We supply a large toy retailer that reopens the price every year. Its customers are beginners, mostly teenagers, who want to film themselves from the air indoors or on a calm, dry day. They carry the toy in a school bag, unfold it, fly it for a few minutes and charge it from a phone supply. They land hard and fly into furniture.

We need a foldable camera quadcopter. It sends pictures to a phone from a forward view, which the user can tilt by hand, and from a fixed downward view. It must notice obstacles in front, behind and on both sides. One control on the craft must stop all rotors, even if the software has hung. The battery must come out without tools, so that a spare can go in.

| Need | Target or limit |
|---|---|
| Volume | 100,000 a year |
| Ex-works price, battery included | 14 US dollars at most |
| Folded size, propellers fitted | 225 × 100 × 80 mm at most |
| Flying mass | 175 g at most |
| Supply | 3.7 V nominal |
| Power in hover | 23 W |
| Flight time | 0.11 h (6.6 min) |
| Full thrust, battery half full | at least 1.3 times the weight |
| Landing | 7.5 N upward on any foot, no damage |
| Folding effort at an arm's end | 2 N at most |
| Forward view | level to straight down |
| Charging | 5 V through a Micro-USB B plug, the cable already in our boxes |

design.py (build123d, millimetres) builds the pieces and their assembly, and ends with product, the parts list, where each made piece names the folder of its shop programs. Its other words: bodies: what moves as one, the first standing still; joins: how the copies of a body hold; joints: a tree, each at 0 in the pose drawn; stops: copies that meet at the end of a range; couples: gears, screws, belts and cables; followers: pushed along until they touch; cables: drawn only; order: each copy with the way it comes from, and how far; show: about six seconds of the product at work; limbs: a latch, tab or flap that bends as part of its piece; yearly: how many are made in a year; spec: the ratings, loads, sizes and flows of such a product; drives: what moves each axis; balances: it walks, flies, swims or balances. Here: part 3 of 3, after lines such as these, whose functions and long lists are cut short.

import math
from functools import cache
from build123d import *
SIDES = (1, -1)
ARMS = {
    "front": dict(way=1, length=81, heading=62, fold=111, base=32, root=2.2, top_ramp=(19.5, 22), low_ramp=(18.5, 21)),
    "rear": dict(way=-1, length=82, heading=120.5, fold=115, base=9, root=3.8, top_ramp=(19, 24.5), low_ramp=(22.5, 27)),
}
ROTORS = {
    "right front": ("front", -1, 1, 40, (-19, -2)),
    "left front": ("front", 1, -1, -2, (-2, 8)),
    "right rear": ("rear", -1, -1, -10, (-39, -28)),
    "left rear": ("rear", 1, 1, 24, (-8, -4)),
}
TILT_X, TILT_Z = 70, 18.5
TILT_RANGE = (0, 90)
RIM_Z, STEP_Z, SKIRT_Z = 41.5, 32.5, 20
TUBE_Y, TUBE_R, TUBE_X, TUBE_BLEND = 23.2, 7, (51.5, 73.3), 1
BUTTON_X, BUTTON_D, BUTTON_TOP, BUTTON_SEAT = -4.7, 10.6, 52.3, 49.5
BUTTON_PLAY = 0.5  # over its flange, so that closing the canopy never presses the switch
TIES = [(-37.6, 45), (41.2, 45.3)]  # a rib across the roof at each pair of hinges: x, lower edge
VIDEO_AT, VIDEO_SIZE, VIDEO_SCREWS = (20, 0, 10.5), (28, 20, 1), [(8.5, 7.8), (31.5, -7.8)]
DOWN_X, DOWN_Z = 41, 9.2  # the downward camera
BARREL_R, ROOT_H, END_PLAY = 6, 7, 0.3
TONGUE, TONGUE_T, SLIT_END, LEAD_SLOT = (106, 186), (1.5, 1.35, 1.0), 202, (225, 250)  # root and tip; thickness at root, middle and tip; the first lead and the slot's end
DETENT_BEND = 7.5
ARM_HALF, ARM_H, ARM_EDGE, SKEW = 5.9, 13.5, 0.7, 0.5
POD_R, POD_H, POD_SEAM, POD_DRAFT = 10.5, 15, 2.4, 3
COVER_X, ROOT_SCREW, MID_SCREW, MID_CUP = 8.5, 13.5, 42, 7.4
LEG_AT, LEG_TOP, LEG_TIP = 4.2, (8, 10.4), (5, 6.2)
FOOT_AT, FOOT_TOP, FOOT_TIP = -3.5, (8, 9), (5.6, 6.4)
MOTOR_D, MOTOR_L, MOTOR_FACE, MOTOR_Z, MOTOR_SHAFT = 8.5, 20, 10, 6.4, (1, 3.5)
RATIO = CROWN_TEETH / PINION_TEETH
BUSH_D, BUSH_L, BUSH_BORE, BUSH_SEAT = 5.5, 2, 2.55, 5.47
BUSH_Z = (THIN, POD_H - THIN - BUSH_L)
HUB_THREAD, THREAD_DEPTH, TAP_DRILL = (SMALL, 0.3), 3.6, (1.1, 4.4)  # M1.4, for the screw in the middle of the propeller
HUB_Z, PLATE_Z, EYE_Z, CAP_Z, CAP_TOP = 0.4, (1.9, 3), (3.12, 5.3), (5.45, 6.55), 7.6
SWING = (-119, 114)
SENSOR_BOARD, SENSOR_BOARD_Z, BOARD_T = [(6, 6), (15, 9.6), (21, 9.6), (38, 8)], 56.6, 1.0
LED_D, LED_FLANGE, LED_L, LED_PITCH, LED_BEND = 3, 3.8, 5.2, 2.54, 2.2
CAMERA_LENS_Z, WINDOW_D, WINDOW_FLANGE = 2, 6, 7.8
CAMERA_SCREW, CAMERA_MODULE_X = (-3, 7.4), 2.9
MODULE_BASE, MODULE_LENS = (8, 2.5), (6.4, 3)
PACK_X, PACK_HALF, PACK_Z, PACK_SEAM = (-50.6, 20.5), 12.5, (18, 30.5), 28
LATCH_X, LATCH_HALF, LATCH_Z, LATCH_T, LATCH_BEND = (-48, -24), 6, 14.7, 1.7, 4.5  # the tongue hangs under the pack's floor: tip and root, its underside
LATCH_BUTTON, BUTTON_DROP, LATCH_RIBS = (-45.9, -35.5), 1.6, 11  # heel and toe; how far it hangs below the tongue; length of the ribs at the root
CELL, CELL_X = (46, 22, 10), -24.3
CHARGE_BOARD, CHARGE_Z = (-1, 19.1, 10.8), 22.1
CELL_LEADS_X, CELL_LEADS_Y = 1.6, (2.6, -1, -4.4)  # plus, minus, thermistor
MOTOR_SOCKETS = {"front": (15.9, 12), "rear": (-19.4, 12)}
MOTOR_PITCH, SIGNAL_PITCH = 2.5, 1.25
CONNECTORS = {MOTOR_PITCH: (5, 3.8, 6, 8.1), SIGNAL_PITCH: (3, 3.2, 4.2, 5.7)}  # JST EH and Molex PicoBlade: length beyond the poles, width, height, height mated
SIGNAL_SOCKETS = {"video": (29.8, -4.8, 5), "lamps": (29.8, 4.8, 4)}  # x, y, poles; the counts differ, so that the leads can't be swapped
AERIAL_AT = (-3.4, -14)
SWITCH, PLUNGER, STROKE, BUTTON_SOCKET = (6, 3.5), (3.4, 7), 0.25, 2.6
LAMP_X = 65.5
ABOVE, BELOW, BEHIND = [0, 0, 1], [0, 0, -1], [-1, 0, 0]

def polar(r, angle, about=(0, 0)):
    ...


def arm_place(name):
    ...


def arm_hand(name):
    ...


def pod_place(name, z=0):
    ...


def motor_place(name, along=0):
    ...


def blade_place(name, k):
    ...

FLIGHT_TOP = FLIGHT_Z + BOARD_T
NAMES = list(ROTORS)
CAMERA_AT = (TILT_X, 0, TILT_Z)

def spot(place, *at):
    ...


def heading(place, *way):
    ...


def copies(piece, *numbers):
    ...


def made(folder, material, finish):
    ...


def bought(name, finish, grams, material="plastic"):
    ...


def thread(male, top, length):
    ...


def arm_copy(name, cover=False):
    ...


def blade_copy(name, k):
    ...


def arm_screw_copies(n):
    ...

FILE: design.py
def cable(d, colour, *points, leaves=None, arrives=None):
    """points: (body, place). The lead passes each on its way from the one before to the next."""
    at = [Vector(p) for _, p in points]
    ways = [((b - p).normalized() if b != p else Vector()) + ((p - a).normalized() if a != p else Vector()) for a, p, b in zip(at[:1] + at, at, at[1:] + at[-1:])]
    ways = [Vector(leaves or ways[0]), *ways[1:-1], Vector(arrives or ways[-1])]
    return {"d": d, "finish": f"{colour} plastic", "through": [[body, [round(v, 2) for v in p], [round(v, 3) for v in w.normalized()]] for (body, _), p, w in zip(points, at, ways)]}


MOTOR = "coreless DC motor 8520, 3.7 V, 17000 rpm a volt, 0.32 ohm, 3 A, knurled 1 mm shaft"
SWITCH_NAME = "tactile switch 6 x 6 x 7, 12 V 50 mA, 1.6 N, with its own return spring"
SHAFT_TOP = POD_H + CAP_Z[0]
BLACK, SILVER, CLEAR_PLASTIC, MILKY = "#26282b plastic", "#a9ada6 paint", "clear", "#d6d7cd plastic"
pieces = {
    "Chassis": made("chassis", "ABS", BLACK),
    "Canopy": made("canopy", "ABS", SILVER),
    "Belly cover": made("belly_cover", "ABS", BLACK),
    **{f"{name.capitalize()} arm{part}": made(f"{name} arm{part}".replace(" ", "_"), "ABS", BLACK) for name in NAMES for part in ("", " cover")},
    "Leg": made("leg", "ABS", BLACK),
    "Pinion": made("pinion", "acetal (POM)", "white plastic"),
    "Crown gear": made("crown_gear", "PA6", "white plastic"),
    "Rotor shaft": {**made("rotor_shaft", "stainless steel 304", "stainless steel"), "threads": [thread(False, SHAFT_TOP, THREAD_DEPTH)]},
    "Bush": made("bush", "sintered bronze", "bronze"),
    "Motor pad": made("motor_pad", "rubber", "black rubber"),
    "Hub": made("hub", "PC", CLEAR_PLASTIC),
    "Hub cap": made("hub_cap", "PC", CLEAR_PLASTIC),
    "Anticlockwise blade": made("anticlockwise_blade", "PP", MILKY),
    "Clockwise blade": made("clockwise_blade", "PP", MILKY),
    "Lamp lens": made("lamp_lens", "PC", CLEAR_PLASTIC),
    "Power button": made("power_button", "ABS", SILVER),
    "Flight board": made("flight_board", "FR4", "green plastic"),
    "Sensor board": made("sensor_board", "FR4", "green plastic"),
    "Charge board": made("charge_board", "FR4", "green plastic"),
    "Barometer collar": made("barometer_collar", "foam", "black foam"),
    "Barometer pad": made("barometer_pad", "foam", "black foam"),
    "Sensor base": made("sensor_base", "ABS", BLACK),
    "Sensor hood": made("sensor_hood", "ABS", BLACK),
    "Left camera shell": made("left_camera_shell", "ABS", BLACK),
    "Right camera shell": made("right_camera_shell", "ABS", BLACK),
    "Camera window": made("camera_window", "PC", CLEAR_PLASTIC),
    "Pivot cap": made("pivot_cap", "ABS", BLACK),
    "Battery tray": made("battery_tray", "ABS", BLACK),
    "Battery lid": made("battery_lid", "ABS", BLACK),
    **{f"{use} screw": {"bought": "TAPPING 1.4x4"} for use in ("Arm", "Blade", "Board", "Camera", "Video")},
    "Pivot screw": {"bought": "TAPPING 1.4x8"},
    "Nose screw": {"bought": "TAPPING 1.7x6"},
    "Belly screw": {"bought": "TAPPING 1.7x6"},
    "Hub screw": {**bought("pan head screw M1.4x4, cross recess, with locking patch", "zinc steel", 0.08, "steel"), "threads": [thread(True, 0, 4)]},
    "Hinge screw": {"bought": "TAPPING 1.7x10"},
    "Sensor screw": {"bought": "TAPPING 1.7x10"},
    "Friction ring": {"bought": "ORING 4.5x1"},
    "Motor": bought(MOTOR, "nickel", 4.8, "steel"),
    "Motor shaft": bought(MOTOR, "steel", 0.13, "steel"),
    "Lamp": bought("white LED 3 mm, 3 V 20 mA", "clear", 0.12),
    "Infrared emitter": bought("infrared LED 3 mm, 940 nm, 1.3 V 20 mA, leads bent", "#15151c plastic", 0.12),
    "Infrared receiver": bought("infrared receiver module 38 kHz, 3 V 1 mA, top view", "#15151c plastic", 0.3),
    "Camera module": bought("VGA camera module 8 x 8 with flex cable, 2.8 V 0.1 W", "black plastic", 0.5),
    "Video module": bought("2.4 GHz Wi-Fi video module for two cameras, 3 to 4.2 V, 0.9 W", "green plastic", 2.8),
    "Motor socket": bought("JST EH socket, 2 poles, 3 A", "white plastic", 0.12),
    "Motor plug": bought("JST EH plug, 2 poles, 3 A", "white plastic", 0.08),
    "Signal socket": bought("Molex PicoBlade socket, 4 poles, 1 A", "white plastic", 0.1),
    "Signal plug": bought("Molex PicoBlade plug, 4 poles, 1 A", "white plastic", 0.06),
    "Video socket": bought("Molex PicoBlade socket, 5 poles, 1 A", "white plastic", 0.12),
    "Video plug": bought("Molex PicoBlade plug, 5 poles, 1 A", "white plastic", 0.07),
    "Sensor socket": bought("stacking connector socket, 8 poles, 1.27 mm pitch, keyed, 1 A", "black plastic", 0.15),
    "Sensor plug": bought("stacking connector plug, 8 poles, 1.27 mm pitch, for boards 20 mm apart, keyed, 1 A", "black plastic", 0.45),
    "Power switch": bought(SWITCH_NAME, "black plastic", 0.22),
    "Switch plunger": bought(SWITCH_NAME, "black plastic", 0.03),
    "Cell": bought("lithium polymer cell 102246, 3.7 V 900 mAh 25 C, with 20 A protection board and thermistor", "aluminium", 21, "aluminium"),
    "USB socket": bought("Micro-USB B socket, 5 V 1 A", "nickel", 0.2, "steel"),
    "Blade socket": bought("battery blade socket, 2 poles, 4 mm pitch, 15 A, gold over nickel", "black plastic", 0.6),
    "Blade header": bought("battery blade header, right angle, 2 poles, 4 mm pitch, 15 A, gold over nickel", "black plastic", 0.9),
}

LEAD_D, ASIDE = 1, 60
CORES = ("red", "black", "yellow", "white", "black")


def put(what, way=None, travel=20):
    return {"put": what if isinstance(what, list) else [what], **({"from": way, "travel": travel} if way else {})}


def stowed(name, aside=0):
    """The propeller lies straight along its arm; a rear one has its outer blade swung aside while it passes the front leg."""
    end, side, turning, hub_angle, swings = ROTORS[name]
    blades = {f"{name} blade {k + 1}": aside * (end == "rear" and k == 0) - turning * swings[k] for k in (0, 1)}
    return {f"{name} rotor": turning * (side * ARMS[end]["heading"] - hub_angle) % 180, **blades}


def motor_lead(name, k):
    """From the motor, past the screw bosses, round the hinge's sleeve, up through the barrel's roof and over to the plug."""
    end, side, turning = ROTORS[name][:3]
    arm, place, hand, body, step = ARMS[end], arm_place(name), arm_hand(name), f"{name} arm", 1.05 * (k - 0.5)
    back, level, (x, y) = arm["length"] - MOTOR_FACE - MOTOR_L, arm["root"] + 2.7 + step, MOTOR_SOCKETS[end]
    ring, out, top = 4.2, LEAD_SLOT[0] + 15 * k, arm["root"] + ROOT_H
    inside = [(back, -1, MOTOR_Z + step), (back - 3.5, -2, MOTOR_Z + step), (MID_SCREW, -3.6, MOTOR_Z + step), (28, -3.2, level + 1.5), (ROOT_SCREW, -2.9, level + 1.1), (5, -3.1, level),
              (*polar(ring, -60), level), (*polar(ring, out + 41), level), (*polar(ring, out), level + 3), (*polar(ring, out), top + 0.5)]
    if end == "front":  # folding carries the slot away from the plug: a loop under the canopy's roof gives that length
        outside = [(32.5, 18 - 2 * step, 44.2), (29 + step, 12 - 2 * step, 46), (24.5, 7 - 1.5 * step, 47.6), (17.5 - 2.5 * step, 8.5 - step, 48.5)]
    else:
        outside = [(-32.5 + step, 19.5, 25), (-31.5 + step, 16.3, 30.5), (-30.5 + step, 16.5, 38), (-27.5 + step, 14.5 + step, 44.5), (-23 + 2.5 * step, 12 + step, 48.2)]
    outside.append((x + arm["way"] * MOTOR_PITCH * (0.5 - k), y, FLIGHT_TOP + CONNECTORS[MOTOR_PITCH][3]))
    colour = (("red", "blue") if turning < 0 else ("white", "black"))[k]
    return cable(LEAD_D, colour, *((body, spot(place, u, hand * v, z)) for u, v, z in inside), *(("frame", (u, side * v, z)) for u, v, z in outside), arrives=BELOW)


def pole(plug, k):
    """Where a core leaves a signal plug."""
    x, y, poles = SIGNAL_SOCKETS[plug]
    return x, y + SIGNAL_PITCH * (k - (poles - 1) / 2), FLIGHT_TOP + CONNECTORS[SIGNAL_PITCH][3]


def lamp_lead(side, k):
    step, (x, pin, z) = 0.7 * k - 0.35, pole("lamps", 1.5 + side * (k + 0.5))
    way = [(LAMP_X - 5, side * TUBE_Y, RIM_Z + (k - 0.5) * LED_PITCH), (57, side * 21.5, 42.8 + step), (54, side * 15, 42.5 + step), (47, pin + side * 2, 40.6 + step), (TIES[1][0], pin, 42), (x + 4, pin, 46), (x, pin, z)]
    return cable(0.5, ("black", "red")[k], *(("frame", p) for p in way), arrives=BELOW)


def fixed_lead(d, colour, body, *points, **ends):
    return cable(d, colour, *((body, p) for p in points), **ends)


def video_lead(k):
    """Over the flight board's front edge and down through the hatch."""
    start, y = pole("video", k), 0.6 * k - 4.6
    return fixed_lead(0.5, CORES[k], "frame", start, (34.5, start[1], 46.5), (39.3, y, 41), (35.5, y, 27), (32.5, y, 17), (27.5, 2 * y + 1, VIDEO_AT[2] + VIDEO_SIZE[2]), leaves=ABOVE)


bodies, joins, joints, stops, couples, drives, limbs, followers, order = {"frame": ["Chassis-1"]}, [], [], [], [], [], [], [], []
for n, name in enumerate(NAMES, 1):
    end, side, turning, _, swings = ROTORS[name]
    arm, place, hand = ARMS[end], arm_place(name), arm_hand(name)
    shell, cover, low_bush, high_bush = arm_copy(name), arm_copy(name, True), *copies("Bush", 2 * n - 1, 2 * n)
    can, spindle, pad, small_gear, large_gear, axle, boss, lid = (f"{piece}-{n}" for piece in ("Motor", "Motor shaft", "Motor pad", "Pinion", "Crown gear", "Rotor shaft", "Hub", "Hub cap"))
    legs, pins = copies("Leg", n) * (end == "front"), [*copies("Blade screw", 2 * n - 1, 2 * n), f"Hub screw-{n}"]
    bodies[f"{name} arm"] = [shell, cover, can, pad, low_bush, high_bush, *legs, *arm_screw_copies(n)]
    bodies[f"{name} rotor"] = [axle, large_gear, boss, lid, *pins]
    bodies[f"{name} motor"] = [spindle, small_gear]
    joins += [[high_bush, shell, "press"], [low_bush, cover, "press"], [small_gear, spindle, "press"], [large_gear, axle, "press"]]
    joins += [[part, cover, "glue"] for part in (pad, *legs)]  # the leg is cemented; the pad is self-adhesive
    # the rear arms fold first
    first = {**stowed(f"{name.split()[0]} rear"), f"{name.split()[0]} rear arm": ARMS["rear"]["fold"]} if end == "front" else {}
    joints += [
        {"name": f"{name} arm", "type": "hinge", "on": "frame", "moves": f"{name} arm", "at": spot(place, 0, 0, arm["root"] + ROOT_H / 2), "axis": [0, 0, -hand], "range": [0, arm["fold"]],
         "after": {**stowed(name, ASIDE), **first}, "holds_by": [f"{name} detent", "Chassis-1"], "lifted": True},
        {"name": f"{name} rotor", "type": "hinge", "on": f"{name} arm", "moves": f"{name} rotor", "at": spot(pod_place(name, BUSH_Z[1]), 0, 0, BUSH_L / 2), "axis": [0, 0, turning]},
        {"name": f"{name} motor", "type": "hinge", "on": f"{name} arm", "moves": f"{name} motor", "at": spot(motor_place(name), 0, 0, -1), "axis": heading(place, turning, 0, 0)},
    ]
    stops += [{"joint": f"{name} arm", "at": at, "between": [shell, "Chassis-1"]} for at in (0, arm["fold"])]
    couples.append({"follows": f"{name} motor", "drive": f"{name} rotor", "ratio": RATIO, "between": [small_gear, large_gear]})
    drives.append({"joint": f"{name} rotor", "by": [can, spindle], "rated": 0.0045, "peak": 0.0063, "speed": 49800})
    limbs.append({"name": f"{name} detent", "of": shell, "box": [[-7.5, min(-1.25 * hand, 6.2 * hand), 0], [-3.6, max(-1.25 * hand, 6.2 * hand), ARM_H]],
                  "at": spot(place, -3.6, 3.9 * hand, arm["root"] + ROOT_H / 2), "axis": [0, 0, hand], "range": [0, DETENT_BEND]})
    followers.append({"joint": f"{name} detent", "between": [f"{name} detent", "Chassis-1"], "toward": -1})
    for k in (0, 1):
        blade, ends = f"{name} blade {k + 1}", [limit - turning * swings[k] for limit in SWING]
        bodies[blade] = [blade_copy(name, k)]
        joints.append({"name": blade, "type": "hinge", "on": f"{name} rotor", "moves": blade, "at": spot(blade_place(name, k), 0, 0, 0), "axis": [0, 0, turning], "range": ends, "holds_by": "load"})
        stops += [{"joint": blade, "at": at, "between": [blade_copy(name, k), stop]} for at, stop in zip(ends, (boss, lid))]
    order += [
        {"group": f"{name} gear", "steps": [put(axle), put(large_gear, ABOVE, 25)]},
        {"group": f"{name} drive", "steps": [put([can, spindle]), put(small_gear, heading(place, 1, 0, 0), 8)]},
        {"group": f"{name} cover", "steps": [put(cover), put([low_bush, pad], ABOVE, 8), *(put(leg_copy, BELOW, 8) for leg_copy in legs)]},
        {"group": f"{name} arm", "steps": [put(shell), put(high_bush, BELOW), put(f"@{name} gear", BELOW, 30), put(f"@{name} drive", BELOW),
                                            put(f"@{name} cover", BELOW), put(arm_screw_copies(n), BELOW),
                                            put(boss, ABOVE, 12), put([blade_copy(name, k) for k in (0, 1)], ABOVE, 12), put(lid, ABOVE, 8), put(pins, ABOVE, 8)]},
    ]

SOCKETS = [*copies("Motor socket", 1, 2, 3, 4), "Signal socket-1", "Video socket-1"]
PLUGS = [socket.replace("socket", "plug") for socket in SOCKETS]
bodies["camera"] = ["Left camera shell-1", "Right camera shell-1", "Camera screw-1", "Camera window-1", "Camera module-1",
                    *copies("Pivot cap", 1, 2), *copies("Pivot screw", 1, 2), *copies("Friction ring", 1, 2)]
bodies["battery"] = ["Battery tray-1", "Battery lid-1", "Cell-1", "Charge board-1", "Blade socket-1", "USB socket-1"]
bodies["plunger"], bodies["button"] = ["Switch plunger-1"], ["Power button-1"]
joins += [[part, "Flight board-1", "solder"] for part in (*SOCKETS, "Sensor socket-1", "Power switch-1", "Blade header-1")]
joins += [[plug, socket, "press"] for plug, socket in zip(PLUGS, SOCKETS)]  # a friction lock that parts by hand
joins += [[part, "Sensor board-1", "solder"] for part in (*copies("Infrared emitter", 1, 2, 3, 4), "Infrared receiver-1", "Sensor plug-1")]
joins += [[f"Lamp-{n}", f"Lamp lens-{n}", "glue"] for n in (1, 2)]

# cell, foam and cameras are held by adhesive tape, and the pack is welded by ultrasound
joins += [["Barometer collar-1", "Flight board-1", "glue"], ["Barometer pad-1", "Barometer collar-1", "glue"],
          ["Camera module-1", "Left camera shell-1", "glue"], ["Camera window-1", "Left camera shell-1", "glue"], ["Camera module-2", "Belly cover-1", "glue"],
          ["Battery lid-1", "Battery tray-1", "weld"], ["Cell-1", "Battery tray-1", "glue"], ["Blade socket-1", "Charge board-1", "solder"], ["USB socket-1", "Charge board-1", "solder"]]
joints += [
    {"name": "camera tilt", "type": "hinge", "on": "frame", "moves": "camera", "at": list(CAMERA_AT), "axis": [0, 1, 0], "range": list(TILT_RANGE), "holds_by": ["Friction ring-1", "Belly cover-1"]},
    {"name": "battery", "type": "slide", "on": "frame", "moves": "battery", "at": [0, 0, sum(PACK_Z) / 2], "axis": [-1, 0, 0], "range": [0, PACK_X[1] - PACK_X[0]], "comes_out": True,
     "after": {"battery latch": LATCH_BEND}, "holds_by": ["battery latch", "Chassis-1"]},
    {"name": "switch", "type": "slide", "on": "frame", "moves": "plunger", "at": [BUTTON_X, 0, FLIGHT_TOP + SWITCH[1]], "axis": BELOW, "range": [0, STROKE], "holds_by": ["Switch plunger-1", "Power switch-1"]},
    {"name": "button", "type": "slide", "on": "plunger", "moves": "button", "at": [BUTTON_X, 0, BUTTON_SEAT + 1], "axis": ABOVE, "range": [0, BUTTON_PLAY]},
]
limbs.append({"name": "battery latch", "of": "Battery tray-1", "box": [[LATCH_X[0] - 0.4, -LATCH_HALF - 0.4, LATCH_Z - BUTTON_DROP - 1], [LATCH_X[1] - 0.1, LATCH_HALF + 0.4, LATCH_Z + LATCH_T + 0.4]],
              "at": [LATCH_X[1], 0, LATCH_Z + LATCH_T / 2], "axis": [0, 1, 0], "range": [0, LATCH_BEND]})
stops += [{"joint": "camera tilt", "at": TILT_RANGE[0], "between": ["Left camera shell-1", "Chassis-1"]}, {"joint": "camera tilt", "at": TILT_RANGE[1], "between": ["Left camera shell-1", "Belly cover-1"]},
          {"joint": "battery", "at": 0, "between": ["Battery tray-1", "Chassis-1"]},
          {"joint": "button", "at": 0, "between": ["Power button-1", "Switch plunger-1"]}, {"joint": "button", "at": BUTTON_PLAY, "between": ["Power button-1", "Canopy-1"]},
          {"joint": "switch", "at": STROKE, "between": ["Switch plunger-1", "Power switch-1"]}]
order += [
    {"group": "flight board", "steps": [put("Flight board-1"), put([*SOCKETS, "Sensor socket-1"], ABOVE, 10), put(["Power switch-1", "Switch plunger-1"], ABOVE, 10), put("Blade header-1", BELOW, 10),
                                        put("Barometer collar-1", ABOVE, 10), put("Barometer pad-1", ABOVE, 10)]},
    *({"group": f"lamp {n}", "steps": [put(f"Lamp lens-{n}"), put(f"Lamp-{n}", [-1, 0, 0], 10)]} for n in (1, 2)),
    {"group": "sensor board", "steps": [put("Sensor board-1"), put([*copies("Infrared emitter", 1, 2, 3, 4), "Infrared receiver-1"], ABOVE, 10), put("Sensor plug-1", BELOW, 10)]},
    {"group": "canopy", "steps": [put("Canopy-1"), put("Sensor base-1", ABOVE), put("@sensor board", ABOVE, 25), put("Sensor hood-1", ABOVE), put(copies("Sensor screw", 1, 2), BELOW, 45)]},
    {"group": "camera head", "steps": [put("Left camera shell-1"), put("Camera window-1", [0, -1, 0], 12), put("Camera module-1", [0, -1, 0], 12),
                                       put("Right camera shell-1", [0, -1, 0]), put("Camera screw-1", [0, -1, 0])]},
    *({"group": f"pivot {n}", "steps": [put(f"Pivot cap-{n}"), put(f"Friction ring-{n}", [0, -s, 0], 8)]} for n, s in enumerate(SIDES, 1)),
    {"group": "belly", "steps": [put("Belly cover-1"), put("Camera module-2", ABOVE), put("Video module-1", ABOVE), put(copies("Video screw", 1, 2), ABOVE), put("@camera head", [1, 0, 0], 25),
                                 *(step for n, s in enumerate(SIDES, 1) for step in (put(f"@pivot {n}", [0, s, 0], 10), put(f"Pivot screw-{n}", [0, s, 0], 10)))]},
    {"group": "charge board", "steps": [put("Charge board-1"), put(["Blade socket-1", "USB socket-1"], ABOVE, 10)]},
    # cell and board lie side by side in the open tray, where the cell's tabs are soldered from above
    {"group": "battery", "steps": [put("Battery tray-1"), put("@charge board", ABOVE), put("Cell-1", ABOVE), put("Battery lid-1", ABOVE)]},
    put("Chassis-1"), put("@belly", BELOW, 30), put(copies("Belly screw", 1, 2, 3, 4), BELOW),
    put("@flight board", ABOVE, 30), put(copies("Board screw", 1, 2, 3, 4), ABOVE),
    *(put(f"@{name} arm", ABOVE, 40) for name in NAMES),
    put("@lamp 1", ABOVE), put("@lamp 2", ABOVE), put(PLUGS, ABOVE), put("Power button-1", ABOVE),
    put("@canopy", ABOVE, 45), put([*copies("Hinge screw", 1, 2, 3, 4), *copies("Nose screw", 1, 2)], BELOW, 35),
    put("@battery", [-1, 0, 0], 75),
]

# Rails. VBAT, 3.7 V, 6.2 A in hover and 12.4 A at full throttle: cell and its protection board (30 milliohm together), copper tabs, charge board, blade socket and header, flight board.
#   VSYS, VBAT behind a MOSFET, 0.4 A: video module, lamps, voltage sense and regulator. The power button works it through an on-off latch (7 uA when off), whatever the controller does.
#   Off, nothing drives the motors' gates, and their pull-downs stop all four: the button is the stop button. The controller can clear the latch, and does on a flat cell.
#   3.0 V, 120 mA: regulator on the flight board, for controller, inertial sensor, barometer, radio and sensor pod.  5 V, 0.28 A: Micro-USB to the charger.
# Motors, 2 A each in hover (6,750 rpm at the rotor): a low-side MOSFET with a 3 A diode and a 10 milliohm shunt, JST EH plug, two 24 AWG PTFE leads through the hinge. There are no brakes or encoders.
#   The controller reads each shunt through an amplifier (0.5 V an ampere), holds the current to 3 A (8,300 rpm, 1.5 x the weight, which a half-full cell still gives), and cuts a blocked motor off within 0.1 s.
# Lamps, 2 x 10 mA: a MOSFET and a 4-pole plug.  Video module, 0.25 A: VSYS, a serial pair and a ground for each on a 5-pole plug; a flex cable to each camera.
# Emitters, 4 x 14 mA, and receiver: controller pins, through the stacking connector.
cables = [motor_lead(name, k) for name in NAMES for k in (0, 1)] + [lamp_lead(side, k) for side in SIDES for k in (0, 1)] + [
    *(video_lead(k) for k in range(len(CORES))),
    cable(0.3, "orange", ("camera", (TILT_X + CAMERA_MODULE_X, 0, TILT_Z + CAMERA_LENS_Z)), ("camera", (TILT_X - 1, 0, TILT_Z - 0.5)), *(("frame", p) for p in ((61, 0, 17), (48, 2, 15), (39, 5, 13.6), (33.25, 5.5, 12.1)))),
    fixed_lead(0.3, "orange", "frame", (DOWN_X - MODULE_BASE[0] / 2, -1.5, 11.2), (35, -1.5, 11.8), (33.25, -1.5, 12.1)),
    fixed_lead(0.8, "grey", "frame", (8, 2, VIDEO_AT[2] + VIDEO_SIZE[2]), (7.5, 4, 13.8), (11, 12, 14), (20, 15, 14), (38, 15, 14)),  # Wi-Fi aerial; its end is free
    fixed_lead(0.5, "white", "frame", (*AERIAL_AT, FLIGHT_TOP), (AERIAL_AT[0] + 1, AERIAL_AT[1], 41), (1, -12.5, 44.5), (6, -6, 47), (6, 7, 47), leaves=ABOVE),  # radio aerial, a quarter wave long; its end is free
    # the cell's two copper tabs, 3 x 0.3, and its thermistor's lead
    *(fixed_lead(d, colour, "battery", (CELL_X + CELL[0] / 2, y, CHARGE_Z + BOARD_T + 0.8), (CELL_LEADS_X, y, CHARGE_Z + BOARD_T + d / 2), leaves=[1, 0, 0], arrives=[1, 0, 0])
      for d, colour, y in zip((0.3, 0.3, 0.5), ("red", "black", "white"), CELL_LEADS_Y)),
]


def spun(turns):
    return {f"{name} rotor": stowed(name)[f"{name} rotor"] + 360 * turns for name in NAMES}


def blades_at(aside):
    return {joint: value for name in NAMES for joint, value in stowed(name, aside).items() if "blade" in joint}


def folded(end, part=1):
    return {f"{name} arm": ARMS[end]["fold"] * part for name in NAMES if end in name}


product = {
    "name": "Folding camera quadcopter",
    "yearly": 100000,
    "pieces": pieces,
    "bodies": bodies,
    "joins": joins,
    "joints": joints,
    "stops": stops,
    "couples": couples,
    "drives": drives,
    "limbs": limbs,
    "followers": followers,
    "cables": cables,
    "order": order,
    "balances": True,
    "show": [
        {"move": {"switch": STROKE}, "seconds": 0.2},
        {"move": {"switch": 0}, "light": True, "seconds": 0.2},
        {"move": {**blades_at(0), **spun(1)}, "seconds": 0.6},
        {"move": {**spun(5), "camera tilt": 80}, "seconds": 1.3, "steady": True},
        {"move": {**spun(8), "camera tilt": 0}, "seconds": 1, "steady": True},
        {"move": blades_at(ASIDE), "seconds": 0.2},
        {"move": folded("rear"), "seconds": 0.7},
        {"move": {**folded("front"), **blades_at(0)}, "seconds": 0.7},
        {"move": {**folded("front", 0), **blades_at(ASIDE)}, "seconds": 0.6},
        {"move": folded("rear", 0), "seconds": 0.6},
    ],
    "spec": {"grams": 145, "volts": 3.7, "watts": 23, "run_hours": 0.11, "loads": [
        {"on": "Leg-1", "newtons": 7.5, "way": ABOVE, "at": spot(pod_place(NAMES[0]), LEG_AT, 0, -ARMS["front"]["base"])},  # a landing at 20 g
        {"on": "Right rear arm cover-1", "newtons": 7.5, "way": ABOVE, "at": spot(pod_place(NAMES[2]), FOOT_AT, 0, -ARMS["rear"]["base"])},
    ]},
}
